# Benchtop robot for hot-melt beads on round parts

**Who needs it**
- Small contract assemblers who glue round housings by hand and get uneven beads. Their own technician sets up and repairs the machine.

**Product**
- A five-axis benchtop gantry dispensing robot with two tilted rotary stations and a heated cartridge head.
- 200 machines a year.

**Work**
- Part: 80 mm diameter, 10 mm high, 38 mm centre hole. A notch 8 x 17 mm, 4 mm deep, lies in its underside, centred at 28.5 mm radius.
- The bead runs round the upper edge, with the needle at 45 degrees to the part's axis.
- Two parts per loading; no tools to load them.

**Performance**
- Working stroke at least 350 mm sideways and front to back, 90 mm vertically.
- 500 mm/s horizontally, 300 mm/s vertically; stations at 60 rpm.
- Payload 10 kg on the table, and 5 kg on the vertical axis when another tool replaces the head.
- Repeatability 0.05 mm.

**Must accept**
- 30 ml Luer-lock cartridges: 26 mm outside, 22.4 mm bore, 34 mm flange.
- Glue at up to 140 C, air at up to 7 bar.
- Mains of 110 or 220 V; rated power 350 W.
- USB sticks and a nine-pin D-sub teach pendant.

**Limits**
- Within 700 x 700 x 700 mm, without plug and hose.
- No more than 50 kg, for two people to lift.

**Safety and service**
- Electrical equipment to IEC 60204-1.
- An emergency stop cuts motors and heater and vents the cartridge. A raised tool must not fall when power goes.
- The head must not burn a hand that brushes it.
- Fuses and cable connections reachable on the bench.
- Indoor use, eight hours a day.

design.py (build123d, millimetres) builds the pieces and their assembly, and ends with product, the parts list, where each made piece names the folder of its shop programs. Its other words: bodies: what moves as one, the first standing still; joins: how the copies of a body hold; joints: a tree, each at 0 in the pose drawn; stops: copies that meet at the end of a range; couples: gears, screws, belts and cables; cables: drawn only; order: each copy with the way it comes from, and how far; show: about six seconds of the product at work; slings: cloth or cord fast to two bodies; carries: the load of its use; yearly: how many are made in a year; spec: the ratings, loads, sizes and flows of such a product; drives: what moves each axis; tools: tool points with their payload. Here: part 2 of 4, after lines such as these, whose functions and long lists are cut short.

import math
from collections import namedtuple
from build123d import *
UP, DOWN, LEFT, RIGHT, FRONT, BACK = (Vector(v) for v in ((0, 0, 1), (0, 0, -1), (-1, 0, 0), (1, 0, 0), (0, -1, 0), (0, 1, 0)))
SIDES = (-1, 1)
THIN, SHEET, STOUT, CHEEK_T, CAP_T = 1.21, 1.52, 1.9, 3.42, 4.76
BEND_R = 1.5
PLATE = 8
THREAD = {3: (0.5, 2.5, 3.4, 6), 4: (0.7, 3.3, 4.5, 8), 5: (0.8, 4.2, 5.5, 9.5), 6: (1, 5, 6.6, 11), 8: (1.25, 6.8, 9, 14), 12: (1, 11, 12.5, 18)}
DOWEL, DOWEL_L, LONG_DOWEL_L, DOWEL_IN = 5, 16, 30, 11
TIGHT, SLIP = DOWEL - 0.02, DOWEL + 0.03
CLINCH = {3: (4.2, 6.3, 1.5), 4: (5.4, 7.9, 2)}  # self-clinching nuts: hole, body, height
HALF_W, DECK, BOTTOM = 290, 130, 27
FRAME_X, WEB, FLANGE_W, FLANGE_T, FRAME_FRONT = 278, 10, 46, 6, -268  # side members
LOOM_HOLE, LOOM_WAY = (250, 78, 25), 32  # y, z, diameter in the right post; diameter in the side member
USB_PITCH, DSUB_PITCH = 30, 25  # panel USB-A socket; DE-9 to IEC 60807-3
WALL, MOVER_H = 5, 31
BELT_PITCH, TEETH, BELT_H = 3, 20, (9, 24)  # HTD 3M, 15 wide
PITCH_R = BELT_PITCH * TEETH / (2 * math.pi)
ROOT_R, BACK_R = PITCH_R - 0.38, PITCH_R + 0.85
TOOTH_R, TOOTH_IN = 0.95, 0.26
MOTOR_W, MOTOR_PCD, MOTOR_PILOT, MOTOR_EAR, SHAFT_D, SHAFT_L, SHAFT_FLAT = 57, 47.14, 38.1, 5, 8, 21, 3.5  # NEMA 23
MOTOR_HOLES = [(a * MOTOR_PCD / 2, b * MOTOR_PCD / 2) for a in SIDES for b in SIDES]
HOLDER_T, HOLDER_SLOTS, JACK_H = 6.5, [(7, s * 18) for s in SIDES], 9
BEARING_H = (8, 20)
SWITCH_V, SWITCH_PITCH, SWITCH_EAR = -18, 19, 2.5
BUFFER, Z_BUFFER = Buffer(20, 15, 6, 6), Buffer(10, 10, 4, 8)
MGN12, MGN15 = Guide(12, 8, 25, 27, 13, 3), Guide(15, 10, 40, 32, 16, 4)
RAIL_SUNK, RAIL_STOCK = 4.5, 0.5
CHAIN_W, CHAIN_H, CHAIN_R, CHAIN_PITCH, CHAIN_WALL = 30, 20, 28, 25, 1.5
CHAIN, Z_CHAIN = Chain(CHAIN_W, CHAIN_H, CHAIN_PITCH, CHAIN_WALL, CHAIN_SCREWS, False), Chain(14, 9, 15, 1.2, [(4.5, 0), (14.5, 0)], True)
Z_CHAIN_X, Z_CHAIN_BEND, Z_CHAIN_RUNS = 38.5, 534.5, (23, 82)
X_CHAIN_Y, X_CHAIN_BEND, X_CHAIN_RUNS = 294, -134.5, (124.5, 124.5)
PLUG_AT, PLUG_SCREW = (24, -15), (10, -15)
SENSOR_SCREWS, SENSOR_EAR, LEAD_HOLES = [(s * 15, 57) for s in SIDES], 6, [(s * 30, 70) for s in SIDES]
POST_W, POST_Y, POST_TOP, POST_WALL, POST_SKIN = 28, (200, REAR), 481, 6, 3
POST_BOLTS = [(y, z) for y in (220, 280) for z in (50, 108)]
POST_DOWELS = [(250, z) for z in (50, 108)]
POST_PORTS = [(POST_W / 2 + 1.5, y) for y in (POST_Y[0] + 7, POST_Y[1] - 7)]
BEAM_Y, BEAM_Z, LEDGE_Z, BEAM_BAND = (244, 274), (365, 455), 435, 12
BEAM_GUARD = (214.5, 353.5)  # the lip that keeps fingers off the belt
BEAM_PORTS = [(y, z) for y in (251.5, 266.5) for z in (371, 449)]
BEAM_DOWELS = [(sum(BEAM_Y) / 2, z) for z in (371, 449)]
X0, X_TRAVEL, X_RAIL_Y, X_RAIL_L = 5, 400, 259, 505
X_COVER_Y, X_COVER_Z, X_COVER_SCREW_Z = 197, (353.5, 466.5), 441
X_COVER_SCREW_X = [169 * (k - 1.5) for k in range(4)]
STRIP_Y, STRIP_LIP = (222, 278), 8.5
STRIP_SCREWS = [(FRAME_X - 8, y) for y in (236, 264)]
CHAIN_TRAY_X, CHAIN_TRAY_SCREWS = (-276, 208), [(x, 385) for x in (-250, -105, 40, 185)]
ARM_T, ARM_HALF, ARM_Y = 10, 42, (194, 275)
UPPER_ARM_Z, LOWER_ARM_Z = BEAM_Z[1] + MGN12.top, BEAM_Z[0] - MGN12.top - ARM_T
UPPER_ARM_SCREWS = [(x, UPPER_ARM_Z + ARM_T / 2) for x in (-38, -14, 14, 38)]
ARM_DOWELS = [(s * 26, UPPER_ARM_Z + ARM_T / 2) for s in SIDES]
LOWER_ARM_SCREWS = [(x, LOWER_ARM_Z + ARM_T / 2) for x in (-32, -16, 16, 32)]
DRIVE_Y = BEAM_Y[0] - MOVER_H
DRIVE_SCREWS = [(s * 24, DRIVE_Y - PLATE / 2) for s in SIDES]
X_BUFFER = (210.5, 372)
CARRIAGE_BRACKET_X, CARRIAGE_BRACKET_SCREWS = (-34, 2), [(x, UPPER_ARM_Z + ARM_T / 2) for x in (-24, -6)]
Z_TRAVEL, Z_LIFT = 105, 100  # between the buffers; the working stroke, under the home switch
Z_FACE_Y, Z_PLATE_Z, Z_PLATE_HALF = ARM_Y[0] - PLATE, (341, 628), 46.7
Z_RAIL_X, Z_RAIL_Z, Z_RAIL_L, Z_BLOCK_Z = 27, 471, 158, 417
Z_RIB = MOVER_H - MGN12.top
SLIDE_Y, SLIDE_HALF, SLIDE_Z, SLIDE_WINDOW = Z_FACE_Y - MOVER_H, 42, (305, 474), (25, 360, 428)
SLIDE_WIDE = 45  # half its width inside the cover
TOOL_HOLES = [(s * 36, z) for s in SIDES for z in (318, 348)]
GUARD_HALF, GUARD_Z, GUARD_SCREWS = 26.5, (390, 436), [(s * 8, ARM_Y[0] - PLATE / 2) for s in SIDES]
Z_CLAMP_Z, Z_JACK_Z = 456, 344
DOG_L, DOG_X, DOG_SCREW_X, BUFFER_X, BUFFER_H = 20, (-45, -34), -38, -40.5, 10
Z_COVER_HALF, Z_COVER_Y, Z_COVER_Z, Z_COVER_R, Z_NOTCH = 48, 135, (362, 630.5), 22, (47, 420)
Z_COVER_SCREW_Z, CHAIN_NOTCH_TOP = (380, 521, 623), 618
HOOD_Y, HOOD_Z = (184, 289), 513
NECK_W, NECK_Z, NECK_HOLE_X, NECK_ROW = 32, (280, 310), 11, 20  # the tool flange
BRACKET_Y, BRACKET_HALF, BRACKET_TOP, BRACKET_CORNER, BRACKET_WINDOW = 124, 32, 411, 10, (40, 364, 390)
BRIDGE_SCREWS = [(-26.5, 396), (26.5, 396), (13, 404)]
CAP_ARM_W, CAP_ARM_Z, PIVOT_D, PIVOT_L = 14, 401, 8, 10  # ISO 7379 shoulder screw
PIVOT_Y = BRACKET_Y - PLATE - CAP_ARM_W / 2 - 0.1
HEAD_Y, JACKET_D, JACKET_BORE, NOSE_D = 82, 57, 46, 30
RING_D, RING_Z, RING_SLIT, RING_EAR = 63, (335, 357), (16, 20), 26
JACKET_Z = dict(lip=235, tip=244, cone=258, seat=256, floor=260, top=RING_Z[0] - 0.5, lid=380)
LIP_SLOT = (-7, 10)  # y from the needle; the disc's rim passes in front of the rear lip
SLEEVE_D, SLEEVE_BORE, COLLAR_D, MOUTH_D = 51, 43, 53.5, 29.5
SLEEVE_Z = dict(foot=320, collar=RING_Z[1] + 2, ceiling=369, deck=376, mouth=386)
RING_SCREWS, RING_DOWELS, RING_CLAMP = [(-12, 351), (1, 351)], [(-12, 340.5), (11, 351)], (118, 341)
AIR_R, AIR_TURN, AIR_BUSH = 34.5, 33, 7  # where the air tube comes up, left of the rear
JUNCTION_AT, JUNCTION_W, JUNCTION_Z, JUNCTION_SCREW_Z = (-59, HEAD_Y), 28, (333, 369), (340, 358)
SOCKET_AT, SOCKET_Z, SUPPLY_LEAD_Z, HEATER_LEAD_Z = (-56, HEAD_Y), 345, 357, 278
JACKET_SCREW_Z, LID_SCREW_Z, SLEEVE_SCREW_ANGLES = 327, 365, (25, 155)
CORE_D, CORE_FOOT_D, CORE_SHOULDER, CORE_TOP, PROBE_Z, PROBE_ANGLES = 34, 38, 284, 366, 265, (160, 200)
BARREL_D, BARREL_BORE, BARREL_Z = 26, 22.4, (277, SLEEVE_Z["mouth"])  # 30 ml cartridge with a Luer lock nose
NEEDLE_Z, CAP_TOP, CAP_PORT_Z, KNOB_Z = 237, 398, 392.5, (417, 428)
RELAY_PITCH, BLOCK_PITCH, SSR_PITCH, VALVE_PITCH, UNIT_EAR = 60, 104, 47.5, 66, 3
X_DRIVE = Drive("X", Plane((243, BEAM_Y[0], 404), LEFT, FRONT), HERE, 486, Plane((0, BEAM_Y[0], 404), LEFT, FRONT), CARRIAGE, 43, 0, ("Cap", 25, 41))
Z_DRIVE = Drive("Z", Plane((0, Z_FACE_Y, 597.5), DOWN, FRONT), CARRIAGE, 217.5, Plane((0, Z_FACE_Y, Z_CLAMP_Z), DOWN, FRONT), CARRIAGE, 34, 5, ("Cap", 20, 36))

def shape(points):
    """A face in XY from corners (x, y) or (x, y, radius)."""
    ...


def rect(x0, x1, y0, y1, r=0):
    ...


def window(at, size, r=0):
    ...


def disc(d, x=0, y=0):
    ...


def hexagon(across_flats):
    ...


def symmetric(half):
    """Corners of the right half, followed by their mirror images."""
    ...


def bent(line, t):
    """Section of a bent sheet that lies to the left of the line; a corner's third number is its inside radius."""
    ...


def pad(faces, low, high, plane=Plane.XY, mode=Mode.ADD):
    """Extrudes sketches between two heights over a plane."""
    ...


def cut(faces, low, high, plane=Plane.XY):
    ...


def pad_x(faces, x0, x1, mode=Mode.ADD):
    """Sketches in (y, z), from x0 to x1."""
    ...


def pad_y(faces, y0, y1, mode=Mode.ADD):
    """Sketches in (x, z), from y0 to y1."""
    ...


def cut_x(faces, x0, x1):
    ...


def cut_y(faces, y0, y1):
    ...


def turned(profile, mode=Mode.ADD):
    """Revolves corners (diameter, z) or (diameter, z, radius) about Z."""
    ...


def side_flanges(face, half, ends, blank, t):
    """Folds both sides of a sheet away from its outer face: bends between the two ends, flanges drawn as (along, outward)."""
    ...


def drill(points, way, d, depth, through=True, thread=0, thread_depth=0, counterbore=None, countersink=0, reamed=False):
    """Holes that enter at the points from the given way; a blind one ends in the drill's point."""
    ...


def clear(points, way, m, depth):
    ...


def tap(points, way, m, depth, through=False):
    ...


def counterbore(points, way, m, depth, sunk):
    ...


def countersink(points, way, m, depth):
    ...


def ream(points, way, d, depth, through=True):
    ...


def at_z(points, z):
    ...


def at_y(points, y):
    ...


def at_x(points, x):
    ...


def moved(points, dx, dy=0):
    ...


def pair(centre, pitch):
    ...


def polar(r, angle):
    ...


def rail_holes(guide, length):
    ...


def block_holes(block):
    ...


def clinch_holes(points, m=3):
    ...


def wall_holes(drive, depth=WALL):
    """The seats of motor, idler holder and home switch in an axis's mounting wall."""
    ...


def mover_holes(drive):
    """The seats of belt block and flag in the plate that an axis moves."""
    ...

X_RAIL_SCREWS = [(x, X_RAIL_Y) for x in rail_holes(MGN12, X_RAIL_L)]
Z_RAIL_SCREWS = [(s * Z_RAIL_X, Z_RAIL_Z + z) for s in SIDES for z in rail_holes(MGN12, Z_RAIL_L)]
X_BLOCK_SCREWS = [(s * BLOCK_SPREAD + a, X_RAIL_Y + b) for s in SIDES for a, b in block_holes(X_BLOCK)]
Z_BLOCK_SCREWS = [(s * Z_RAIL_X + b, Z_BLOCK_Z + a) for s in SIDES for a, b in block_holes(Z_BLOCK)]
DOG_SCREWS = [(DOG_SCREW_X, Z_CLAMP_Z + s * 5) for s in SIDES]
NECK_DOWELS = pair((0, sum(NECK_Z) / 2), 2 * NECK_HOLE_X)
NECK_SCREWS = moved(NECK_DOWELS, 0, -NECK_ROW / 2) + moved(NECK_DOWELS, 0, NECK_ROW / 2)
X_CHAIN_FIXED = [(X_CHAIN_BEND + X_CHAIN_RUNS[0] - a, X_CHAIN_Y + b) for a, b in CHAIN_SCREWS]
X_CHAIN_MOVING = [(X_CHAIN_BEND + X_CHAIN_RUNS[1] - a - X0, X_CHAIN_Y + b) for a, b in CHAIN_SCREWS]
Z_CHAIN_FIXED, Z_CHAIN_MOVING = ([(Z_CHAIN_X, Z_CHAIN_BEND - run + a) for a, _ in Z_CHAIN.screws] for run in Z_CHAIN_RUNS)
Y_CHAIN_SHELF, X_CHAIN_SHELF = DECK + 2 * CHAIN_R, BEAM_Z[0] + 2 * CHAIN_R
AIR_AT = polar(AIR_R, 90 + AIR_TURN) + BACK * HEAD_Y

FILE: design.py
# ---------------------------------------------------------------- bridge

def post_section(side):
    """Two cells and two screw ports; x = 0 is the inner face."""
    def placed(points):
        return shape([(side * p[0], *p[1:]) for p in points]).outer_wire()
    a, b, (port_x, _), (front, rear) = POST_WALL, POST_W - POST_SKIN, POST_PORTS[0], POST_Y
    def cell(web, end, way):
        wall, boss = end + way * POST_SKIN, end + way * 11
        return placed([(a, web, 1), (b, web, 1), (b, wall, 1), (port_x + 4, wall, 1), (port_x + 4, boss, 3), (port_x - 4, boss, 3), (port_x - 4, wall, 1), (a, wall, 1)])
    ports = [disc(THREAD[4][1], side * x, y).outer_wire() for x, y in POST_PORTS]
    return Face(placed([(0, front, 1), (POST_W, front, 1), (POST_W, rear, 1), (0, rear, 1)]), [cell(228, front, 1), cell(231, rear, -1), *ports])


POST_LOOM, POST_MOTOR_HOLE, POST_SWITCH_HOLE = (285, 368, 18), (283, 452, 10), (259, 436.5, 10)  # y, z, diameter


def post(side):
    """Bolted through its inner wall; keys reach the heads through the outer one, whose holes are then plugged."""
    way, outer, inner = RIGHT * side, side * POST_W, side * POST_WALL
    with BuildPart() as part:
        pad(post_section(side), BOTTOM, POST_TOP)
        screws = [(POST_BOLTS, 8), (BEAM_PORTS, 6)] + [([(BEAM_Y[0] - JACK_H, X_DRIVE.wall.origin.Z)], 4)] * (side < 0)
        for points, m in screws:
            drill(at_x(points, outer), way, THREAD[m][3], POST_SKIN)
            clear(at_x(points, inner), way, m, POST_WALL)
        ream(at_x(POST_DOWELS + BEAM_DOWELS, 0), -way, SLIP, POST_WALL)
        tap(at_x([X_BUFFER], 0), -way, BUFFER.m, POST_WALL, True)
        drill(at_z([(side * x, y) for x, y in POST_PORTS], POST_TOP), UP, THREAD[4][1], 10, thread=4, thread_depth=10)
        if side > 0:
            for y, z, d in (LOOM_HOLE, POST_LOOM, POST_MOTOR_HOLE, POST_SWITCH_HOLE):
                drill([(0, y, z)], -way, d, POST_WALL)
    return part.part


def make_left_post():
    return post(-1)


def make_right_post():
    return post(1)


def make_post_cap():
    """Closes the post; its tongue carries the top strip; x = 0 at the post's inner face, y = 0 at its middle."""
    middle, half, tongue = sum(POST_Y) / 2, (POST_Y[1] - POST_Y[0]) / 2, (STRIP_Y[1] - STRIP_Y[0]) / 2 - 5
    with BuildPart() as part:
        pad(shape([(0, -half, 1), (POST_W, -half, 1), (POST_W, half, 1), (0, half, 1), (0, tongue, 1), (-15, tongue, 2), (-15, -tongue, 2), (0, -tongue, 1)]), 0, CAP_T)
        countersink(at_z(moved(POST_PORTS, 0, -middle), CAP_T), UP, 4, CAP_T)
        tap(at_z(moved(STRIP_SCREWS, -FRAME_X, -middle), CAP_T), UP, 3, CAP_T, True)
    return part.part


STRIP_TOP = POST_TOP + CAP_T + STOUT


def make_top_strip():
    with BuildPart() as part:
        pad_x(bent([(STRIP_Y[1], STRIP_TOP - STRIP_LIP), (STRIP_Y[1], STRIP_TOP), (STRIP_Y[0], STRIP_TOP), (STRIP_Y[0], STRIP_TOP - STRIP_LIP)],
                   STOUT), 0.5 - FRAME_X, FRAME_X - 0.5)
        cut([disc(3.4, s * x, y) for s in SIDES for x, y in STRIP_SCREWS], STRIP_TOP - STOUT, STRIP_TOP)
    return part.part


def beam_section(stock=0):
    """A box with a rail on top and one underneath, and a hollow ledge that reaches forward to the cover."""
    (front, rear), (low, high), ledge, datum = BEAM_Y, BEAM_Z, X_COVER_Y + THIN, X_RAIL_Y - MGN12.w / 2
    guard_y, guard_z = BEAM_GUARD
    outline = shape([*[(front, low - stock)] * (stock > 0), (rear, low - stock), (rear, high + stock),
                     (datum + stock, high + stock), (datum + stock, high + 1.5), (datum - 3, high + 1.5),
                     (datum - 3, high), (ledge, high, 1), (ledge, LEDGE_Z, 1), (front, LEDGE_Z, 2),
                     (front, low + 3.5, 2), (guard_y, guard_z + 3.2, 1), (guard_y, guard_z, 1), (front, low)])
    cells = [rect(front + WALL, rear - WALL, low + BEAM_BAND, high - BEAM_BAND, 1),
             rect(ledge + 7, front, LEDGE_Z + 3.5, high - 3.5, 1.5), *(disc(THREAD[6][1], *p) for p in BEAM_PORTS)]
    return Face(outline.outer_wire(), [c.outer_wire() for c in cells])


def make_x_beam():
    """Extruded, with milled rail seats and a pocket for the motor."""
    motor = X_DRIVE.wall.origin
    with BuildPart() as part:
        pad_x(beam_section(), -FRAME_X, FRAME_X)
        cut_y(window((motor.X, motor.Z), (MOTOR_W + 1, MOTOR_W + 1), 5), BEAM_Y[0] + WALL, BEAM_Y[1])
        wall_holes(X_DRIVE)
        tap(at_z(X_RAIL_SCREWS, BEAM_Z[1]), UP, 3, 7.5)
        tap(at_z(X_RAIL_SCREWS, BEAM_Z[0]), DOWN, 3, 7.5)
        tap(at_y([(x, X_COVER_SCREW_Z) for x in X_COVER_SCREW_X], X_COVER_Y + THIN), FRONT, 4, 7, True)
        tap(at_y(CHAIN_TRAY_SCREWS, BEAM_Y[1]), BACK, 4, WALL, True)
        for s in SIDES:
            drill(at_x(BEAM_PORTS, s * FRAME_X), RIGHT * s, THREAD[6][1], 16, thread=6, thread_depth=16)
            ream(at_x(BEAM_DOWELS, s * FRAME_X), RIGHT * s, TIGHT, DOWEL_IN + 1, False)
    return part.part


def make_beam_cover():
    (low, high), lip = X_COVER_Z, X_COVER_Y + 6.5
    with BuildPart() as part:
        pad_x(bent([(lip, high), (X_COVER_Y, high), (X_COVER_Y, low), (lip, low)], THIN), 1 - FRAME_X, FRAME_X - 1)
        cut_y([disc(4.5, x, X_COVER_SCREW_Z) for x in X_COVER_SCREW_X], X_COVER_Y, X_COVER_Y + THIN)
    return part.part


def make_chain_tray():
    """Behind the beam, under the second drag chain."""
    under, lip = BEAM_Z[0] - SHEET, X_CHAIN_Y + CHAIN_W / 2 + 4
    with BuildPart() as part:
        pad_x(bent([(BEAM_Y[1], under + 30), (BEAM_Y[1], under), (lip, under), (lip, under + 12)], SHEET), *CHAIN_TRAY_X)
        cut_y([disc(4.5, *p) for p in CHAIN_TRAY_SCREWS], BEAM_Y[1], BEAM_Y[1] + SHEET)
        cut(clinch_holes(X_CHAIN_FIXED), under, BEAM_Z[0])
    return part.part


def make_upper_arm():
    """Reaches over the beam cover from the upper blocks to the Z plate."""
    with BuildPart() as part:
        pad(rect(-ARM_HALF, ARM_HALF, *ARM_Y), UPPER_ARM_Z, UPPER_ARM_Z + ARM_T)
        counterbore(at_z(X_BLOCK_SCREWS, UPPER_ARM_Z + ARM_T), UP, 3, ARM_T, 5)
        tap(at_y(UPPER_ARM_SCREWS, ARM_Y[0]), FRONT, 4, 10)
        ream(at_y(ARM_DOWELS, ARM_Y[0]), FRONT, TIGHT, DOWEL_IN + 1, False)
        tap(at_y(CARRIAGE_BRACKET_SCREWS, ARM_Y[1]), BACK, 4, 8)
    return part.part


def make_lower_arm():
    """Reaches under the beam cover, and carries the drive plate."""
    with BuildPart() as part:
        pad(rect(-ARM_HALF, ARM_HALF, *ARM_Y), LOWER_ARM_Z, LOWER_ARM_Z + ARM_T)
        counterbore(at_z(X_BLOCK_SCREWS, LOWER_ARM_Z), DOWN, 3, ARM_T, 5)
        counterbore(at_z(DRIVE_SCREWS, LOWER_ARM_Z), DOWN, 4, ARM_T, 4.4)
        tap(at_y(LOWER_ARM_SCREWS, ARM_Y[0]), FRONT, 4, 10)
    return part.part


def make_drive_plate():
    """Stands on the lower arm behind the cover; its ends meet the buffers."""
    foot, half, top = LOWER_ARM_Z + ARM_T, FRAME_X - BUFFER.length - X_TRAVEL / 2, X_BUFFER[1] + BUFFER.d / 2 + 1
    with BuildPart() as part:
        pad_y(shape(symmetric([(half, foot), (half, top, 2), (22, top, 7), (22, 428, 3)])), DRIVE_Y - PLATE, DRIVE_Y)
        mover_holes(X_DRIVE)
        tap(at_z(DRIVE_SCREWS, foot), DOWN, 4, 8)
    return part.part


def make_carriage_bracket():
    """Hangs from the upper arm and carries the drag chain's moving end."""
    under = X_CHAIN_SHELF - STOUT
    with BuildPart() as part:
        pad_x(bent([(ARM_Y[1], UPPER_ARM_Z + ARM_T), (ARM_Y[1], under), (X_CHAIN_Y + CHAIN_W / 2, under)], STOUT), *CARRIAGE_BRACKET_X)
        cut_y([disc(4.5, *p) for p in CARRIAGE_BRACKET_SCREWS], ARM_Y[1], ARM_Y[1] + STOUT)
        cut(clinch_holes(X_CHAIN_MOVING), under, X_CHAIN_SHELF)
    return part.part


# ---------------------------------------------------------------- Z axis

Z_STOPS = (Z_CLAMP_Z - DOG_L / 2 - Z_BUFFER.length, Z_CLAMP_Z + DOG_L / 2 + Z_BUFFER.length + Z_TRAVEL)


def make_z_plate():
    """Ribs for the rails, two stop lugs, the jack screw's lug, the motor's seat, and a notch in which the drag chain's bend travels."""
    (low, high), half, back, motor = Z_PLATE_Z, Z_PLATE_HALF, ARM_Y[0], Z_DRIVE.wall.origin.Z
    inner, outer, a, b = Z_RAIL_X - 7, Z_RAIL_X + MGN12.w / 2, Z_RAIL_Z - Z_RAIL_L / 2, Z_RAIL_Z + Z_RAIL_L / 2
    with BuildPart() as part:
        pad_y(shape(symmetric([(SLIDE_HALF, low, 2), (SLIDE_HALF, 360, 10), (half, 368, 10), (half, high, 2)])), Z_FACE_Y, back)
        left_rib = shape([(-inner, a), (-inner, b), (-outer, b), (-outer, Z_STOPS[0], 3.5), (-half, Z_STOPS[0]),
                          (-half, Z_STOPS[0] - 10), (-outer, Z_STOPS[0] - 10, 3.5), (-outer, a)])
        pad_y([rect(inner, outer, a, b), left_rib, rect(-half, -outer, Z_STOPS[1], Z_STOPS[1] + 10)], Z_FACE_Y - Z_RIB, Z_FACE_Y)
        pad_y(rect(-7, 7, Z_JACK_Z, Z_JACK_Z + 8, 1), Z_FACE_Y - JACK_H - 5, Z_FACE_Y)
        cut_y(rect(-MOTOR_W / 2 - 0.5, MOTOR_W / 2 + 0.5, motor - MOTOR_W / 2 - 0.5, high + 10, 5), Z_FACE_Y + WALL, back)
        cut_y(rect(Z_CHAIN_X - Z_CHAIN.w / 2 - 1, half + 10, Z_CHAIN_BEND - 3, CHAIN_NOTCH_TOP, 3.5), Z_FACE_Y - Z_RIB, back)
        wall_holes(Z_DRIVE, PLATE)
        tap(at_y(Z_RAIL_SCREWS, Z_FACE_Y - Z_RIB), FRONT, 3, 7.5)
        counterbore(at_y(UPPER_ARM_SCREWS + LOWER_ARM_SCREWS, Z_FACE_Y), FRONT, 4, PLATE, 4.4)
        ream(at_y(ARM_DOWELS, back), BACK, SLIP, PLATE, False)
        tap(at_y(Z_CHAIN_FIXED, back), BACK, 3, PLATE, True)
        clear([(0, Z_FACE_Y - JACK_H, Z_JACK_Z)], DOWN, 4, 8)
        tap(at_z(GUARD_SCREWS, low), DOWN, 3, 6)
        for s in SIDES:
            tap(at_x([(back - PLATE / 2, z) for z in Z_COVER_SCREW_Z], s * half), RIGHT * s, 3, 6)
    return part.part


def make_idler_guard():
    """Boxes the Z idler in where the cover is open; it draws out downward. The jack screw's head shows through its floor."""
    face, low, fold, (top, tip), tongue = SLIDE_Y + 1, Z_PLATE_Z[0] - THIN, BEND_R + THIN, GUARD_Z, SLIDE_WINDOW[0] / 2
    knee = low + fold + THIN
    with BuildPart() as part:
        pad_x(bent([(face, top), (face, low), (ARM_Y[0], low)], THIN), -GUARD_HALF, GUARD_HALF)
        side_flanges(Plane.XZ.offset(-face), GUARD_HALF, (knee, top), rect(knee, top, face + 1 - Z_FACE_Y, -fold), THIN)
        pad_y(shape(symmetric([(tongue, top), (tongue, tip, 3)])), face, face + THIN)
        cut([disc(9, 0, Z_FACE_Y - JACK_H), *(disc(3.4, *p) for p in GUARD_SCREWS)], low, low + THIN)
    return part.part


def make_z_slide():
    """Its lower end comes out of the cover, with tapped holes for other tools; the window lightens it. Its tongue is the head's flange: four screws and two dowels."""
    front, (w, low, high), hem = SLIDE_Y - PLATE, SLIDE_WINDOW, Z_COVER_Z[0]
    tongue = [(NECK_W / 2 + 1, NECK_Z[0] - 1, 2), (NECK_W / 2 + 1, SLIDE_Z[0], 7)]
    with BuildPart() as part:
        pad_y(shape(symmetric([*tongue, (SLIDE_HALF, SLIDE_Z[0], 2), (SLIDE_HALF, hem, 7), (SLIDE_WIDE, hem + 4, 2), (SLIDE_WIDE, SLIDE_Z[1], 2)])), front, SLIDE_Y)
        cut_y(rect(-w / 2, w / 2, low, high, 7), front, SLIDE_Y)
        counterbore(at_y(Z_BLOCK_SCREWS + DOG_SCREWS, front), FRONT, 3, PLATE, 3.2)
        mover_holes(Z_DRIVE)
        tap(at_y(TOOL_HOLES, front), FRONT, 6, PLATE, True)
        counterbore(at_y(NECK_SCREWS, SLIDE_Y), BACK, 4, PLATE, 4.4)
        ream(at_y(NECK_DOWELS, front), FRONT, TIGHT, PLATE)
        tap(at_y(Z_CHAIN_MOVING, front), FRONT, 3, PLATE, True)
    return part.part


def make_stop_dog():
    """Carries both Z buffers between the plate's lugs."""
    with BuildPart() as part:
        pad_x(rect(SLIDE_Y, Z_FACE_Y - 4, Z_CLAMP_Z - DOG_L / 2, Z_CLAMP_Z + DOG_L / 2), *DOG_X)
        tap(at_y(DOG_SCREWS, SLIDE_Y), FRONT, 3, 7)
        tap([(BUFFER_X, Z_FACE_Y - BUFFER_H, Z_CLAMP_Z + DOG_L / 2)], UP, Z_BUFFER.m, DOG_L, True)
    return part.part


def make_z_cover():
    """Front and top roll into each other; the notch clears the head's neck."""
    (low, top), fold, back = Z_COVER_Z, BEND_R + THIN, Z_COVER_Y - ARM_Y[0]
    knee, gap = top - Z_COVER_R - THIN, THIN + 0.5
    r, clearance = Z_COVER_R - gap, fold + THIN
    side = shape([(low, -fold), (knee, -fold), (knee, -clearance), (top - Z_COVER_R + math.sqrt(r ** 2 - (Z_COVER_R - clearance) ** 2), -clearance),
                  (top - gap, -clearance), (top - gap, back), (low, back)]) & shape([(low, -gap), (top - gap, -gap, r), (top - gap, back), (low, back)])
    with BuildPart() as part:
        pad_x(bent([(ARM_Y[0], top), (Z_COVER_Y, top, Z_COVER_R - THIN), (Z_COVER_Y, low)], THIN), -Z_COVER_HALF, Z_COVER_HALF)
        side_flanges(Plane.XZ.offset(-Z_COVER_Y), Z_COVER_HALF, (low, knee), list(side.faces()), THIN)
        cut_y(rect(-Z_NOTCH[0] / 2, Z_NOTCH[0] / 2, low - 5, Z_NOTCH[1], 1), Z_COVER_Y, Z_COVER_Y + THIN)
        cut_x([disc(3.4, ARM_Y[0] - PLATE / 2, z) for z in Z_COVER_SCREW_Z], -Z_COVER_HALF, Z_COVER_HALF)
    return part.part


HOOD_HALF = Z_COVER_HALF + THIN


def make_motor_hood():
    """Laps over the Z cover behind the plate, round the motor and its brake; open below for the cables."""
    top, fold, depth = Z_COVER_Z[1], BEND_R + THIN, HOOD_Y[0] - HOOD_Y[1]
    knee = top - fold - THIN
    with BuildPart() as part:
        pad_x(bent([(HOOD_Y[1], HOOD_Z), (HOOD_Y[1], top), (ARM_Y[0] + 0.3, top)], THIN), -HOOD_HALF, HOOD_HALF)
        side = shape([(HOOD_Z, -fold), (knee, -fold), (knee, -fold - THIN), (top - THIN - 0.5, -fold - THIN), (top - THIN - 0.5, depth, 2), (HOOD_Z, depth, 2)])
        side_flanges(Plane((0, HOOD_Y[1], 0), LEFT, BACK), HOOD_HALF, (HOOD_Z, knee), side, THIN)
        cut_y([window((10 * k, 595), (4, 40), 2) for k in range(-3, 4)], HOOD_Y[1] - THIN, HOOD_Y[1])
        cut_x([disc(3.4, ARM_Y[0] - PLATE / 2, z) for z in Z_COVER_SCREW_Z[1:]], -HOOD_HALF, HOOD_HALF)
    return part.part


# ---------------------------------------------------------------- head

def make_neck():
    """Holds the head in front of the Z cover."""
    front, back = BRACKET_Y + PLATE, SLIDE_Y - PLATE
    with BuildPart() as part:
        pad_y(rect(-NECK_W / 2, NECK_W / 2, *NECK_Z, 2), front, back)
        clear(at_y(NECK_SCREWS, back), BACK, 4, back - front)
        ream(at_y(NECK_DOWELS, back), BACK, SLIP, back - front)
    return part.part


def gable(low):
    return shape(symmetric([(BRACKET_HALF, low), (BRACKET_HALF, BRACKET_TOP - BRACKET_CORNER), (BRACKET_HALF - BRACKET_CORNER, BRACKET_TOP)]))


def make_head_bracket():
    """Its tail has the flange's holes twice, a row apart: on the lower ones the head stands that much higher, for tall work or a long needle."""
    back, (w, low, high), half, foot = BRACKET_Y + PLATE, BRACKET_WINDOW, NECK_W / 2, NECK_Z[0] - NECK_ROW
    with BuildPart() as part:
        pad_y(gable(SLIDE_Z[0]), BRACKET_Y, back)
        pad_y(shape(symmetric([(half, foot, 2), (half, SLIDE_Z[0], 3.5), (half + 4, SLIDE_Z[0]), (half + 4, SLIDE_Z[0] + 1)])), BRACKET_Y, back)
        cut_y(rect(-w / 2, w / 2, low, high, 3.5), BRACKET_Y, back)
        tap(at_y(NECK_SCREWS + moved(NECK_SCREWS[:2], 0, -NECK_ROW), back), BACK, 4, PLATE, True)
        ream(at_y(NECK_DOWELS + moved(NECK_DOWELS, 0, -NECK_ROW), back), BACK, SLIP, PLATE)
        counterbore(at_y(RING_SCREWS, back), BACK, 4, PLATE, 4.4)
        ream(at_y(RING_DOWELS, back), BACK, TIGHT, PLATE)
        tap(at_y(BRIDGE_SCREWS, BRACKET_Y), FRONT, 4, PLATE, True)
        tap(at_x([(BRACKET_Y + PLATE / 2, z) for z in JUNCTION_SCREW_Z], -BRACKET_HALF), LEFT, 3, 7)
    return part.part


def make_ring_clamp():
    """Grips the sleeve, metal on metal. Slit at the back, where a screw draws the ear in."""
    with BuildPart() as part:
        pad([disc(RING_D, 0, HEAD_Y), rect(-24, RING_EAR, HEAD_Y, BRACKET_Y)], *RING_Z)
        roots = [e for e in part.edges().filter_by(Axis.Z) if HEAD_Y + 5 < e.center().Y < BRACKET_Y - 1]
        fillet(roots, 7)
        cut([disc(SLEEVE_D + 0.06, 0, HEAD_Y), rect(*RING_SLIT, HEAD_Y, BRACKET_Y), rect(RING_SLIT[1], RING_EAR, BRACKET_Y - 1, BRACKET_Y)], *RING_Z)
        drill([AIR_AT + UP * RING_Z[1]], UP, AIR_BUSH, RING_Z[1] - RING_Z[0])
        tap(at_y(RING_SCREWS, BRACKET_Y), BACK, 4, 7.5)
        ream(at_y(RING_DOWELS, BRACKET_Y), BACK, SLIP, DOWEL_L - PLATE + 1, False)
        clear(at_x([RING_CLAMP], RING_EAR), RIGHT, 4, RING_EAR - RING_SLIT[1])
        tap(at_x([RING_CLAMP], RING_SLIT[0]), RIGHT, 4, 7.5)
    return part.part


def make_cap_bridge():
    """Its shelf carries the cap arm's pivot, and its face stops the arm both ways."""
    front, half, low = BRACKET_Y - PLATE, CAP_ARM_W / 2, BRACKET_WINDOW[2]
    with BuildPart() as part:
        pad_y(gable(low), front, BRACKET_Y)
        pad_y(rect(-half, half, low, CAP_ARM_Z), front - CAP_ARM_W, front)
        tap([(0, PIVOT_Y, CAP_ARM_Z)], UP, 6, CAP_ARM_Z - low, True)
        counterbore(at_y(BRIDGE_SCREWS, front), FRONT, 4, PLATE, 4.4)
    return part.part


CAP_ARM_TOP = CAP_ARM_Z + PIVOT_L - 0.1


def make_cap_arm():
    """Its thumb screw holds the air cap down against the pressure; it swings to the right to free the cartridge."""
    half = CAP_ARM_W / 2
    with BuildPart() as part:
        pad(shape([(-half, HEAD_Y - half, half), (half, HEAD_Y - half, half), (half, PIVOT_Y + half, half), (-half, PIVOT_Y + half)]), CAP_ARM_Z, CAP_ARM_TOP)
        tap([(0, HEAD_Y, CAP_ARM_TOP)], UP, 4, CAP_ARM_TOP - CAP_ARM_Z, True)
        ream([(0, PIVOT_Y, CAP_ARM_TOP)], UP, PIVOT_D + 0.03, CAP_ARM_TOP - CAP_ARM_Z)
    return part.part


JUNCTION_TAB, JUNCTION_POCKET = 6, 17

def make_junction_block():
    """The supply cable comes in at the back and meets the socket under the cap; the heater plugs in from below, in a pocket that is open behind."""
    (x, y), w, half, edge, back = JUNCTION_AT, JUNCTION_POCKET, JUNCTION_W / 2, -BRACKET_HALF, BRACKET_Y + PLATE
    with BuildPart() as part:
        pad(shape([(x - half, y - half + 3), (x - half + 3, y - half), (x + half - 3, y - half), (x + half, y - half + 3), (x + half, y, 7), (edge, 104, 7), (edge, back),
                   (edge - JUNCTION_TAB, back), (edge - JUNCTION_TAB, 116, 7), (x + 8, y + half + 4, 7), (x - half, y + half + 4, 3)]), *JUNCTION_Z)
        cut(rect(SOCKET_AT[0] - w / 2, SOCKET_AT[0] + w / 2, y - w / 2, back, w / 2), JUNCTION_Z[0], SOCKET_Z)
        tap(at_z([SOCKET_AT], SOCKET_Z), DOWN, 12, JUNCTION_Z[1] - SOCKET_Z, True)
        drill([(SOCKET_AT[0], y + half + 4, SUPPLY_LEAD_Z)], BACK, 5, half + 2)
        clear(at_x([(BRACKET_Y + PLATE / 2, z) for z in JUNCTION_SCREW_Z], edge - JUNCTION_TAB), LEFT, 3, JUNCTION_TAB)
    return part.part


BARREL_FLANGE, BARREL_SEAT, SLEEVE_FIT = 34, BARREL_D + 0.2, SLEEVE_D + 0.1
SLEEVE_SECTION = [(SLEEVE_BORE + 1, SLEEVE_Z["foot"]), (SLEEVE_D - 1, SLEEVE_Z["foot"]), (SLEEVE_D, SLEEVE_Z["foot"] + 0.5), (SLEEVE_D, RING_Z[1]),
                  (COLLAR_D, RING_Z[1]), (COLLAR_D, SLEEVE_Z["collar"]), (SLEEVE_D, SLEEVE_Z["collar"]), (SLEEVE_D, SLEEVE_Z["deck"] - 0.5), (SLEEVE_D - 1, SLEEVE_Z["deck"]),
                  (MOUTH_D, SLEEVE_Z["deck"]), (MOUTH_D, SLEEVE_Z["mouth"]), (BARREL_SEAT + 0.6, SLEEVE_Z["mouth"]), (BARREL_SEAT, SLEEVE_Z["mouth"] - 0.3),
                  (BARREL_SEAT, SLEEVE_Z["ceiling"]), (SLEEVE_BORE, SLEEVE_Z["ceiling"]), (SLEEVE_BORE, SLEEVE_Z["foot"] + 0.5)]


def round_sleeve(d, z):
    """Where the screws of the jacket or the lid enter, and from which way."""
    return [(polar(d / 2, a) + UP * z, polar(1, a)) for a in SLEEVE_SCREW_ANGLES]


def make_heater_sleeve():
    """Its collar stands on the ring, and its mouth centres the cartridge and holds its flange up for the fingers: the air's thrust meets no plastic."""
    with BuildPart() as part:
        turned(SLEEVE_SECTION)
        for point, way in round_sleeve(SLEEVE_D, JACKET_SCREW_Z) + round_sleeve(SLEEVE_D, LID_SCREW_Z):
            tap([point], way, 3, (SLEEVE_D - SLEEVE_BORE) / 2 + 0.2, True)
    return part.part


NOSE_HOLE, CORE_SEAT = 12, CORE_FOOT_D + 0.3
JACKET_SECTION = [(NOSE_HOLE, JACKET_Z["lip"]), (NOSE_D - 4, JACKET_Z["lip"]), (NOSE_D - 4, JACKET_Z["tip"]), (NOSE_D, JACKET_Z["tip"] + 0.8, 4), (JACKET_D, JACKET_Z["cone"], 10), (JACKET_D, JACKET_Z["top"]),
                  (SLEEVE_FIT + 1, JACKET_Z["top"]), (SLEEVE_FIT, JACKET_Z["top"] - 0.5), (SLEEVE_FIT, SLEEVE_Z["foot"]), (JACKET_BORE, SLEEVE_Z["foot"]),
                  (JACKET_BORE, JACKET_Z["floor"]), (CORE_SEAT, JACKET_Z["floor"]), (CORE_SEAT, JACKET_Z["seat"]), (NOSE_HOLE, JACKET_Z["seat"])]


def make_jacket():
    """Keeps fingers off the heater. It goes on the sleeve from below, with core, element and lead in it.
    A slot across its nose leaves two lips, which cover the needle in front and behind."""
    with BuildPart() as part:
        turned(JACKET_SECTION)
        cut(rect(-NOSE_D, NOSE_D, *LIP_SLOT), JACKET_Z["lip"], JACKET_Z["tip"])
        drill([(-JACKET_D / 2, 0, HEATER_LEAD_Z)], LEFT, 5, 8)
        for point, way in round_sleeve(JACKET_D, JACKET_SCREW_Z):
            clear([point], way, 3, 4)
    return part.part


LID_BORE, LID_RELIEF, LID_STEP = MOUTH_D + 0.2, COLLAR_D + 0.3, SLEEVE_Z["collar"] + 0.3
LID_SECTION = [(LID_RELIEF, RING_Z[1]), (JACKET_D, RING_Z[1]), (JACKET_D, JACKET_Z["lid"] - 1), (JACKET_D - 2, JACKET_Z["lid"]), (LID_BORE, JACKET_Z["lid"]),
               (LID_BORE, SLEEVE_Z["deck"] + 0.2), (SLEEVE_FIT, SLEEVE_Z["deck"] + 0.2), (SLEEVE_FIT, LID_STEP + 0.5), (SLEEVE_FIT + 1, LID_STEP), (LID_RELIEF, LID_STEP)]


def make_jacket_lid():
    """Stands on the ring, and keeps fingers off the sleeve."""
    with BuildPart() as part:
        turned(LID_SECTION)
        for point, way in round_sleeve(JACKET_D, LID_SCREW_Z):
            clear([point], way, 3, 4)
    return part.part


CORE_BORE, CORE_FLOOR, CORE_NOSE, PROBE_D, PROBE_DEPTH = BARREL_D + 0.5, BARREL_Z[0] - 0.5, 11, 4, 10
CORE_SECTION = [(CORE_NOSE, JACKET_Z["seat"]), (CORE_FOOT_D - 1, JACKET_Z["seat"]),
                (CORE_FOOT_D, JACKET_Z["seat"] + 0.5), (CORE_FOOT_D, CORE_SHOULDER), (CORE_D, CORE_SHOULDER),
                (CORE_D, CORE_TOP - 0.5), (CORE_D - 1, CORE_TOP), (CORE_BORE + 1, CORE_TOP), (CORE_BORE, CORE_TOP - 0.5),
                (CORE_BORE, CORE_FLOOR), (CORE_NOSE, CORE_FLOOR)]


def make_heater_core():
    """Spreads the element's heat round the cartridge; pockets for the Pt100 and the thermal fuse."""
    with BuildPart() as part:
        turned(CORE_SECTION)
        for a in PROBE_ANGLES:
            drill([polar(CORE_FOOT_D / 2, a) + UP * PROBE_Z], polar(1, a), PROBE_D + 0.1, PROBE_DEPTH, False)
    return part.part


CAP = dict(head=26, lip=31, flat=12, plug=BARREL_BORE - 0.2, groove=19, width=2.65,  # O-ring 19 x 2
           tip=BARREL_Z[1] - 8, ring=BARREL_Z[1] - 3.5, seat=BARREL_Z[1] + 2, grip=CAP_TOP - 2, dimple=CAP_TOP - 1)
CAP_GROOVE, CAP_DIMPLE = (CAP["ring"] - CAP["width"] / 2, CAP["ring"] + CAP["width"] / 2), 5
CAP_SECTION = [(0, CAP["tip"]), (CAP["plug"] - 1.2, CAP["tip"]), (CAP["plug"], CAP["tip"] + 1),
               (CAP["plug"], CAP_GROOVE[0]), (CAP["groove"], CAP_GROOVE[0]), (CAP["groove"], CAP_GROOVE[1]),
               (CAP["plug"], CAP_GROOVE[1]), (CAP["plug"], CAP["seat"]), (CAP["head"], CAP["seat"]), (CAP["head"], CAP["grip"]), (CAP["lip"], CAP["grip"]),
               (CAP["lip"], CAP_TOP - 0.5), (CAP["lip"] - 1, CAP_TOP), (CAP_DIMPLE, CAP_TOP), (CAP_DIMPLE, CAP["dimple"]), (0, CAP["dimple"])]


def make_air_cap():
    """Seals in the cartridge's mouth, and is pulled by its lip; air enters at the back, where the elbow seals on a flat, and leaves underneath.
    The thumb screw stands in its dimple, which locks the arm."""
    with BuildPart() as part:
        turned(CAP_SECTION)
        cut(rect(-CAP["lip"], CAP["lip"], CAP["flat"], CAP["lip"]), CAP["seat"], CAP_TOP)
        drill([(0, 0, CAP["tip"])], DOWN, 3, CAP_PORT_Z - CAP["tip"], False)
        drill([(0, CAP["flat"], CAP_PORT_Z)], BACK, THREAD[5][1], CAP["flat"] + 1, False, 5, 7)
    return part.part


# ---------------------------------------------------------------- bought parts, to their catalogue sizes

def shank(m, length, top=0):
    lead = min(0.12 * m, 0.6)
    return [(0, -length), (m - 2 * lead, -length), (m, lead - length), (m, top)]


def make_screw(kind, m, length):
    """ISO 4762, ISO 7380, ISO 7045, ISO 4017, ISO 10642 and ISO 4026."""
    with BuildPart() as part:
        if kind == "Cap":
            head, key = {3: (5.5, 2.5), 4: (7, 3), 5: (8.5, 4), 6: (10, 5), 8: (13, 6)}[m]
            turned(shank(m, length) + [(head, 0), (head, 0.9 * m), (0.9 * head, m), (0, m)])
            cut(hexagon(key), 0.45 * m, m)
        elif kind == "Button":
            turned(shank(m, length) + [(1.9 * m, 0), (1.9 * m, 0.1 * m), (1.5 * m, 0.38 * m), (0.85 * m, 0.55 * m), (0, 0.55 * m)])
            cut(hexagon(0.5 * m + 0.5), 0.2 * m, m)
        elif kind == "Pan":
            head, high = {3: (5.6, 2.4), 4: (8, 3.1)}[m]
            turned(shank(m, length) + [(head, 0), (head, high, 0.55 * high), (0, high)])
            cut([window((0, 0), (m, 0.25 * m)), window((0, 0), (0.25 * m, m))], 0.4 * high, high)
        elif kind == "Hex":
            turned(shank(m, length) + [(1.75 * m, 0), (1.75 * m, 0.7 * m), (0, 0.7 * m)])
            pad(hexagon(1.75 * m), 0.1 * m, 0.6 * m)
        elif kind == "Countersunk":
            turned(shank(m, length, -0.62 * m) + [(2.24 * m, 0), (0, 0)])
            cut(hexagon(0.5 * m + 0.5), -0.44 * m, 0)
        else:
            turned(shank(m, length) + [(0, 0)])
            cut(hexagon(m / 2), -m / 2, 0)
    return part.part


def make_ring(outside, bore, high):
    with BuildPart() as part:
        turned([(bore, 0), (outside, 0), (outside, high), (bore, high)])
    return part.part


def make_nut(across_flats, m, high):
    with BuildPart() as part:
        pad(hexagon(across_flats), 0, high)
        cut(disc(m), 0, high)
    return part.part


def make_clinch_nut(m):
    hole, body, high = CLINCH[m]
    with BuildPart() as part:
        turned([(m, -0.9), (hole, -0.9), (hole, 0), (body, 0), (body, high), (m, high)])
    return part.part


def make_shoulder_screw():
    """ISO 7379; the shoulder's seat is z = 0."""
    with BuildPart() as part:
        turned(shank(6, 11) + [(PIVOT_D - 0.02, 0), (PIVOT_D - 0.02, PIVOT_L), (13, PIVOT_L), (13, PIVOT_L + 5), (12, PIVOT_L + 5.5), (0, PIVOT_L + 5.5)])
        cut(hexagon(4), PIVOT_L + 2.2, PIVOT_L + 5.5)
    return part.part


def make_tube_bush():
    """Its slotted end catches under the ring."""
    body, barb = AIR_BUSH - 0.1, RING_Z[0] - RING_Z[1] - 0.1
    with BuildPart() as part:
        turned([(5, barb - 2.5), (AIR_BUSH - 0.6, barb - 2.5), (AIR_BUSH + 0.8, barb), (body, barb), (body, 0), (9, 0), (9, 1), (5, 1)])
        cut([window((0, 0), (9, 1.2)), window((0, 0), (1.2, 9))], barb - 2.5, barb + 10)
    return part.part


def make_pin(d, length):
    with BuildPart() as part:
        turned([(0, 0), (d - 0.8, 0), (d, 0.4), (d, length - 0.4), (d - 0.8, length), (0, length)])
    return part.part


def make_stud():
    with BuildPart() as part:
        turned([(0, 0), (4, 0), (4, 11.5), (3.1, 12), (0, 12)])
    return part.part


def make_e_clip():
    with BuildPart() as part:
        turned([(4, 0), (9, 0), (9, 0.7), (4, 0.7)])
        cut(shape([(0, -1.65), (3, -1.65), (5, -2.6), (5, 2.6), (3, 1.65), (0, 1.65)]), 0, 0.7)
    return part.part


def make_bearing_outer_ring():
    with BuildPart() as part:
        turned([(7, 0.3), (9.4, 0.3), (9.4, 0), (11, 0), (11, 5), (9.4, 5), (9.4, 4.7), (7, 4.7)])
    return part.part


def make_o_ring():
    with BuildPart() as part:
        Torus(CAP["groove"] / 2 + 1, 1)
    return part.part


FOOT_WEB = 8.5


def make_foot():
    with BuildPart() as part:
        turned([(6.6, 0), (44, 0), (37, -BOTTOM, 3), (16, -BOTTOM), (14, -FOOT_WEB), (6.6, -FOOT_WEB)])
    return part.part


def make_buffer(size):
    with BuildPart() as part:
        turned([(0, -size.stud), (size.m, -size.stud), (size.m, 0), (size.d, 0), (size.d, size.length, 1), (0, size.length)])
    return part.part


def make_blanking_plug(hole):
    """For the posts' outer wall; its bead catches behind it."""
    wall = POST_SKIN
    with BuildPart() as part:
        turned([(hole - 3, -wall - 1.5), (hole - 1, -wall - 1.5), (hole + 0.8, -wall), (hole, -wall), (hole, 0), (hole + 2.5, 0), (hole + 2, 0.8), (0, 0.8), (0, -1), (hole - 3, -1)])
    return part.part


def make_grommet(hole, wall):
    bore, rim = hole - 4, 1.2 * hole
    with BuildPart() as part:
        turned([(bore, -wall - 1.5), (rim, -wall - 1.5), (rim, -wall), (hole, -wall), (hole, 0), (rim, 0), (rim, 1.5, 1), (bore, 1.5, 1)])
    return part.part


def rail_section(guide, gap=0):
    half, groove = guide.w / 2 + gap, guide.h - 2.5
    return shape(symmetric([(half, 0), (half, groove - 1 + gap), (half - 1, groove), (half, groove + 1 - gap), (half, guide.h + gap)]))


def make_rail(guide, length):
    with BuildPart() as part:
        pad_x(rail_section(guide), -length / 2, length / 2)
        drill(at_z([(x, 0) for x in rail_holes(guide, length)], guide.h), UP, 3.5, guide.h, counterbore=(6, RAIL_SUNK))
    return part.part


BLOCK_THREAD = 4.3


def make_block(block):
    guide, half = block.guide, block.length / 2
    with BuildPart() as part:
        pad_x(rect(-guide.block_w / 2, guide.block_w / 2, guide.under, guide.top), 5 - half, half - 5)
        pad_x(rect(0.5 - guide.block_w / 2, guide.block_w / 2 - 0.5, guide.under, guide.top - 0.5, 1), -half, half)
        cut_x(rail_section(guide, 0.03), -half, half)
        cut([disc(3, *p) for p in block_holes(block)], guide.top - BLOCK_THREAD, guide.top)
    return part.part


def motor_outlet(length):
    return Vector(MOTOR_W / 2 + 3, 0, 7 - length)


def make_motor(length, brake=0):
    """Stator and end bells, and the brake's housing behind them; the face is z = 0."""
    half, waist = MOTOR_W / 2, 19.3
    quarter = [(half, -waist), (half, waist), (waist, waist, 3)]
    stack = [(x * math.cos(a) - y * math.sin(a), x * math.sin(a) + y * math.cos(a), *r) for a in (k * math.pi / 2 for k in range(4)) for x, y, *r in quarter]
    with BuildPart() as part:
        pad(window((0, 0), (MOTOR_W, MOTOR_W), 5), -MOTOR_EAR, 0)
        pad(shape(stack), -length, -MOTOR_EAR)
        pad(disc(MOTOR_PILOT), 0, 1.6)
        pad(rect(half, half + 3, -7, 7), 2 - length, 12 - length)
        if brake:
            pad(disc(MOTOR_W - 1), -length - brake, -length)
            pad(rect(half - 2, half + 3, -4, 4), -length - brake + 3, -length - brake + 11)
        cut([disc(5, *p) for p in MOTOR_HOLES], -MOTOR_EAR, 0)
        turned([(0, 3 - length), (SHAFT_D + 0.06, 3 - length), (SHAFT_D + 0.06, 12 - length), (33, 12 - length),
                (33, -10), (SHAFT_D + 0.06, -10), (SHAFT_D + 0.06, 1.6), (0, 1.6)], Mode.SUBTRACT)
    return part.part


def make_rotor(length, shaft):
    """The shaft's flat looks along +x."""
    with BuildPart() as part:
        turned([(0, 3.5 - length), (SHAFT_D, 3.5 - length), (SHAFT_D, 12.1 - length), (32.6, 12.1 - length),
                (32.6, -10.1), (SHAFT_D, -10.1), (SHAFT_D, shaft - 0.5), (SHAFT_D - 1, shaft), (0, shaft)])
        cut(rect(SHAFT_FLAT, SHAFT_D, -SHAFT_D, SHAFT_D), 6, shaft)
    return part.part


PULLEY_SET_H = 4


def toothed_wheel(bore):
    low, high = BELT_H[0] - 0.5, BELT_H[1] + 0.5
    turned([*bore, (25, high + 1), (25, high), (2 * ROOT_R, high), (2 * ROOT_R, low), (25, low), (25, low - 1)])
    cut([disc(2 * TOOTH_R, p.X, p.Y) for p in (polar(ROOT_R - TOOTH_IN, 90 + 360 / TEETH * k) for k in range(TEETH))], low, high)


def make_pulley():
    with BuildPart() as part:
        toothed_wheel([(18, BELT_H[0] - 1.5), (18, 0.5), (SHAFT_D + 0.02, 0.5), (SHAFT_D + 0.02, BELT_H[1] + 1.5)])
        cut_x(disc(4, 0, PULLEY_SET_H), 0, 10)
        cut_y(disc(4, 0, PULLEY_SET_H), 0, 10)
    return part.part


def make_idler():
    bore = 10.99
    with BuildPart() as part:
        toothed_wheel([(bore, BELT_H[0] - 1.5), (bore, BEARING_H[0] + 5), (9.5, BEARING_H[0] + 5), (9.5, BEARING_H[1]), (bore, BEARING_H[1]), (bore, BELT_H[1] + 1.5)])
    return part.part


def clamp_u(drive):
    return (drive.mover.position + drive.clamp.origin - drive.carrier.position - drive.wall.origin).dot(drive.wall.x_dir)


def make_belt(drive):
    """Endless; one tooth lies in the middle groove of the clamp."""
    span, bend = drive.span, math.pi * PITCH_R

    def point(s, r):
        s %= 2 * (span + bend)
        centre, turn = ((s, 90) if s < span else
                        (span, 90 - 180 * (s - span) / bend) if s < span + bend else
                        (2 * span + bend - s, -90) if s < 2 * span + bend else
                        (0, -90 - 180 * (s - 2 * span - bend) / bend))
        return Vector(centre, 0) + polar(r, turn)
    edges = []
    for k in range(round(2 * (span + bend) / BELT_PITCH)):
        s = clamp_u(drive) + k * BELT_PITCH
        a, tip, b, land, c = point(s - 0.8, ROOT_R), point(s, ROOT_R - 1.1), point(s + 0.8, ROOT_R), point(s + BELT_PITCH / 2, ROOT_R), point(s + BELT_PITCH - 0.8, ROOT_R)
        edges += [Edge.make_three_point_arc(a, tip, b), Edge.make_line(b, c) if (land - (b + c) / 2).length < 0.01 else Edge.make_three_point_arc(b, land, c)]
    with BuildPart() as part:
        pad(Face(rect(-BACK_R, span + BACK_R, -BACK_R, BACK_R, BACK_R).outer_wire(), [Wire(edges)]), *BELT_H)
    return part.part


def make_home_switch():
    """Slotted optical switch, upright; the lead leaves underneath."""
    with BuildPart() as part:
        pad(window((0, 0), (26, 8), 3), 0, SWITCH_EAR)
        pad(window((0, 0), (7, 13.4)), 0, 22)
        cut(window((0, 0), (7, 5)), 13, 22)
        cut([disc(3.4, *p) for p in pair((0, 0), SWITCH_PITCH)], 0, SWITCH_EAR)
    return part.part


def make_disc_switch():
    """Slotted optical switch, lying; its fork reaches under the disc."""
    s = SENSOR_SCREWS[0][1]
    with BuildPart() as part:
        pad(window((0, s), (38, 11), 2), 0, SENSOR_EAR)
        pad([window((0, s), (22, 11), 1), rect(-3.5, 3.5, 37, s)], 0, 12.5)
        cut(rect(-4, 4, 37, 46), 2.5, 8.5)
        cut([disc(3.4, *p) for p in SENSOR_SCREWS], 0, SENSOR_EAR)
    return part.part


def make_motor_plug():
    """In-line connector of a rotary motor, on its foot."""
    with BuildPart() as part:
        pad_y(disc(13, 0, 8), -13, 13)
        pad_y(disc(16, 0, 8), -8, 2)
        pad(rect(PLUG_SCREW[0] - PLUG_AT[0] - 4, 4, -5, 5, 1), 0, UNIT_EAR)
        cut(disc(3.4, PLUG_SCREW[0] - PLUG_AT[0], 0), 0, UNIT_EAR)
    return part.part


def make_tie_mount(bundle, high):
    """Adhesive saddle with its cable tie."""
    with BuildPart() as part:
        pad(window((0, 0), (15, 15), 1), 0, high - bundle / 2 - 0.5)
        cut_y(rect(-4, 4, 1.5, 5), -8, 8)
        pad_x(disc(bundle + 2.4, 0, high), -1.3, 1.3)
        cut_x(disc(bundle, 0, high), -2, 2)
    return part.part


CLIP_H = 5


def make_loop_clip():
    """Holds the head's two lines to the slide, below the drag chain; it opens at one side."""
    with BuildPart() as part:
        pad(window((0, 0), (15, 15), 1), 0, 2.5)
        pad_y(window((0, CLIP_H), (12, 7), 2), -3, 3)
        cut_y([window((0, CLIP_H), (9.2, 4.6), 2), rect(3, 7, CLIP_H - 0.3, CLIP_H + 0.3)], -3, 3)
    return part.part


def make_drag_chain(chain, runs):
    """Open at both ends; the bend's centre is x = 0, the runs go towards +x, the fixed one first."""
    bend, half, low, wall = math.pi * CHAIN_R, chain.w / 2, chain.h / 2, chain.wall
    end = max(a for a, _ in chain.screws) + 5

    def link(s):
        turn = min(max((s - runs[0]) / CHAIN_R, 0), math.pi)
        x = max(runs[0] - s, s - runs[0] - bend, 0) - CHAIN_R * math.sin(turn)
        return Pos(x, low + CHAIN_R * (1 - math.cos(turn))) * Rot(0, 0, -math.degrees(turn))
    whole, middle = runs[0] + bend + runs[1], runs[0] + bend / 2 + 2
    bars = [s for s in (middle + chain.pitch * k for k in range(-15, 15)) if end + 9 < s < whole - end - 9]
    pins = [s + chain.pitch / 2 for s in [bars[0] - chain.pitch] + bars]
    loop = [(runs[0], 0), (-CHAIN_R - low, 0, CHAIN_R + low), (-CHAIN_R - low, 2 * (CHAIN_R + low), CHAIN_R + low), (runs[1], 2 * (CHAIN_R + low)), (runs[1], 2 * CHAIN_R),
            (low - CHAIN_R, 2 * CHAIN_R, CHAIN_R - low), (low - CHAIN_R, chain.h, CHAIN_R - low), (runs[0], chain.h)]
    floors = list(zip(runs, (chain.h - wall if chain.fixed_inside else 0, 2 * CHAIN_R)))
    with BuildPart() as part:
        for y in (-half, half - wall):
            pad_y(shape(loop), y, y + wall)
        cut_y([link(s) * shape([(-low / 5, k * (low + 1)), (low / 5, k * (low + 1)), (0, k * 0.6 * low)]) for s in pins for k in SIDES], -half, half)
        cut_y([link(s) * disc(low / 2) for s in pins], -half, half)
        bridges = [link(s) * rect(-w * chain.pitch, w * chain.pitch, a, a + wall) for s in bars for w, a in ((0.18, 0.3 - low), (0.1, low - wall - 0.3))]
        pad_y(bridges + [rect(run - end, run, z, z + wall) for run, z in floors], wall - half, half - wall)
        for run, z in floors:
            cut([disc(3.4, run - a, b) for a, b in chain.screws], z, z + wall)
    return part.part


def make_cartridge():
    low, high = BARREL_Z
    with BuildPart() as part:
        turned([(2, low - 16), (4, low - 16), (4, low - 6), (7.6, low - 6), (7.6, low - 14), (10, low - 14),
                (10, low), (BARREL_D, low), (BARREL_D, high), (BARREL_FLANGE, high), (BARREL_FLANGE, high + 2),
                (BARREL_BORE, high + 2), (BARREL_BORE, low + 6), (2, low + 1)])
    return part.part


def make_piston():
    with BuildPart() as part:
        turned([(0, 0), (BARREL_BORE, 5), (BARREL_BORE, 16), (BARREL_BORE - 2, 16), (BARREL_BORE - 2, 6), (0, 1.5)])
    return part.part


def make_needle():
    hub = BARREL_Z[0] - 8
    with BuildPart() as part:
        turned([(0.8, NEEDLE_Z), (2.4, NEEDLE_Z), (4, NEEDLE_Z + 2), (4, hub - 14), (7.6, hub - 12), (7.6, hub), (4, hub), (4, hub - 10), (0.8, hub - 12)])
    return part.part


def make_insulation():
    """Its upper end is turned in over the core."""
    inside, step, top = CORE_FOOT_D + 0.1, SLEEVE_Z["foot"], SLEEVE_Z["ceiling"]
    with BuildPart() as part:
        turned([(inside, JACKET_Z["floor"]), (JACKET_BORE - 0.1, JACKET_Z["floor"]), (JACKET_BORE - 0.1, step), (SLEEVE_BORE - 0.1, step), (SLEEVE_BORE - 0.1, top),
                (CORE_BORE + 1, top), (CORE_BORE + 1, CORE_TOP), (inside, CORE_TOP)])
        cut(rect(-JACKET_BORE, 0, -11, 11), JACKET_Z["floor"], CORE_SHOULDER + 8)
    return part.part


def make_thumb_screw():
    low, high = KNOB_Z
    with BuildPart() as part:
        turned([(0, CAP["dimple"]), (3.2, CAP["dimple"]), (4, CAP["dimple"] + 0.4), (4, low), (10, low), (15.5, low + 3, 1), (15.5, high, 2.5), (0, high)])
        cut([disc(1.6, p.X, p.Y) for p in (polar(8.1, 22.5 * k) for k in range(16))], low, high)
    return part.part


def make_air_elbow():
    """Its M5 stud points to -y; the tube enters from below, and is let go there before the cartridge is lifted."""
    reach = AIR_R - CAP["flat"]
    with BuildPart() as part:
        pad_y(disc(5), -4, 0)
        pad_y(disc(7.6), 0, reach)
        pad(disc(8, 0, reach), -14, 4)
        cut_y(disc(2.2), -4, reach)
        cut(disc(2.2, 0, reach), -14, 1.5)
    return part.part


def make_junction_cap():
    with BuildPart() as part:
        turned([(0, -6), (12, -6), (12, 0), (14, 0), (14, 7, 1), (0, 7)])
        pad(hexagon(16), 0, 4)
    return part.part


PLUG_NOSE, PLUG_BEAD, PLUG_L = 6.4, (2.5, 4.5), 28


def make_heater_socket():
    """Looks down; its flange's seat is z = 0."""
    bore, (low, high) = PLUG_NOSE + 0.1, PLUG_BEAD
    with BuildPart() as part:
        pad(hexagon(14), -2.5, 0)
        pad(disc(12), 0, 7)
        turned([(0, -2.5), (bore + 1, -2.5), (bore, -2), (bore, low - 0.05), (bore + 1, low - 0.05), (bore + 1, high + 0.5), (0, high + 0.5)], Mode.SUBTRACT)
    return part.part


def make_heater_plug():
    """Its slotted nose snaps into the socket; the boot is its grip."""
    low, high = PLUG_BEAD
    with BuildPart() as part:
        turned([(0, -PLUG_L), (4.6, -PLUG_L), (8, -12), (9, -12), (9, -2.5), (PLUG_NOSE, -2.5), (PLUG_NOSE, low), (PLUG_NOSE + 0.8, low), (PLUG_NOSE - 0.4, high),
                (4.8, high), (4.8, -6), (0, -6)])
        cut([window((0, 0), (10, 1.2)), window((0, 0), (1.2, 10))], -6, high)
    return part.part


BUTTON_DEPTH = 32


def make_button_body(bezel, high):
    """16 mm panel switch; the panel's face is z = 0."""
    with BuildPart() as part:
        turned([(0, -BUTTON_DEPTH), (14.5, -BUTTON_DEPTH), (14.5, -12), (16, -12), (16, 0), (bezel, 0), (bezel, high, 0.8), (10, high), (10, 1), (0, 1)])
    return part.part


def make_stop_mushroom():
    with BuildPart() as part:
        turned([(0, 1), (10, 1), (10, 7), (14, 7), (14, 11), (23.5, 12), (23.5, 20, 2.5), (0, 21)])
    return part.part


def make_start_cap():
    with BuildPart() as part:
        turned([(0, 1), (10, 1), (10, 7), (15, 7), (15, 10, 1), (0, 10.3)])
    return part.part


def make_rocker_body():
    with BuildPart() as part:
        pad(window((0, 0), (21, 15), 1), 0, 2)
        pad(window((0, 0), (19, 12.7)), -11, 0)
        pad(window((0, 0), (7.8, 4.8)), -17, -11)
        cut([rect(s * 7.4, s * 8.6, -7, 7) for s in SIDES], -9, 0)
        pad_y([shape([(s * 9.5, -SHEET - 0.05), (s * 10.05, -SHEET - 0.05), (s * 9.5, -7)]) for s in SIDES], -3, 3)
        cut(window((0, 0), (15, 10)), 0.8, 2)
    return part.part


def make_rocker():
    with BuildPart() as part:
        pad_y(shape([(-7.4, 0.8), (7.4, 0.8), (7, 5), (0, 3), (-7.4, 2.6)]), -4.9, 4.9)
    return part.part


def make_usb_socket():
    """The panel's inner face is z = 0."""
    with BuildPart() as part:
        pad(window((0, 0), (USB_PITCH + 8, 11), 5), -7, 0)
        pad(window((0, 0), (15, 11), 1), -24, SHEET)
        cut([window((0, 0), (12.5, 5.2))], SHEET - 9, SHEET)
        pad(window((0, 1), (11, 1.8)), SHEET - 9, SHEET - 0.5)
        cut([disc(3, *p) for p in pair((0, 0), USB_PITCH)], -7, 0)
    return part.part


def dsub_outline(gap=0):
    return shape(symmetric([(7.4 + gap, -4 - gap, 2 + gap), (8.8 + gap, 4 + gap, 2 + gap)]))
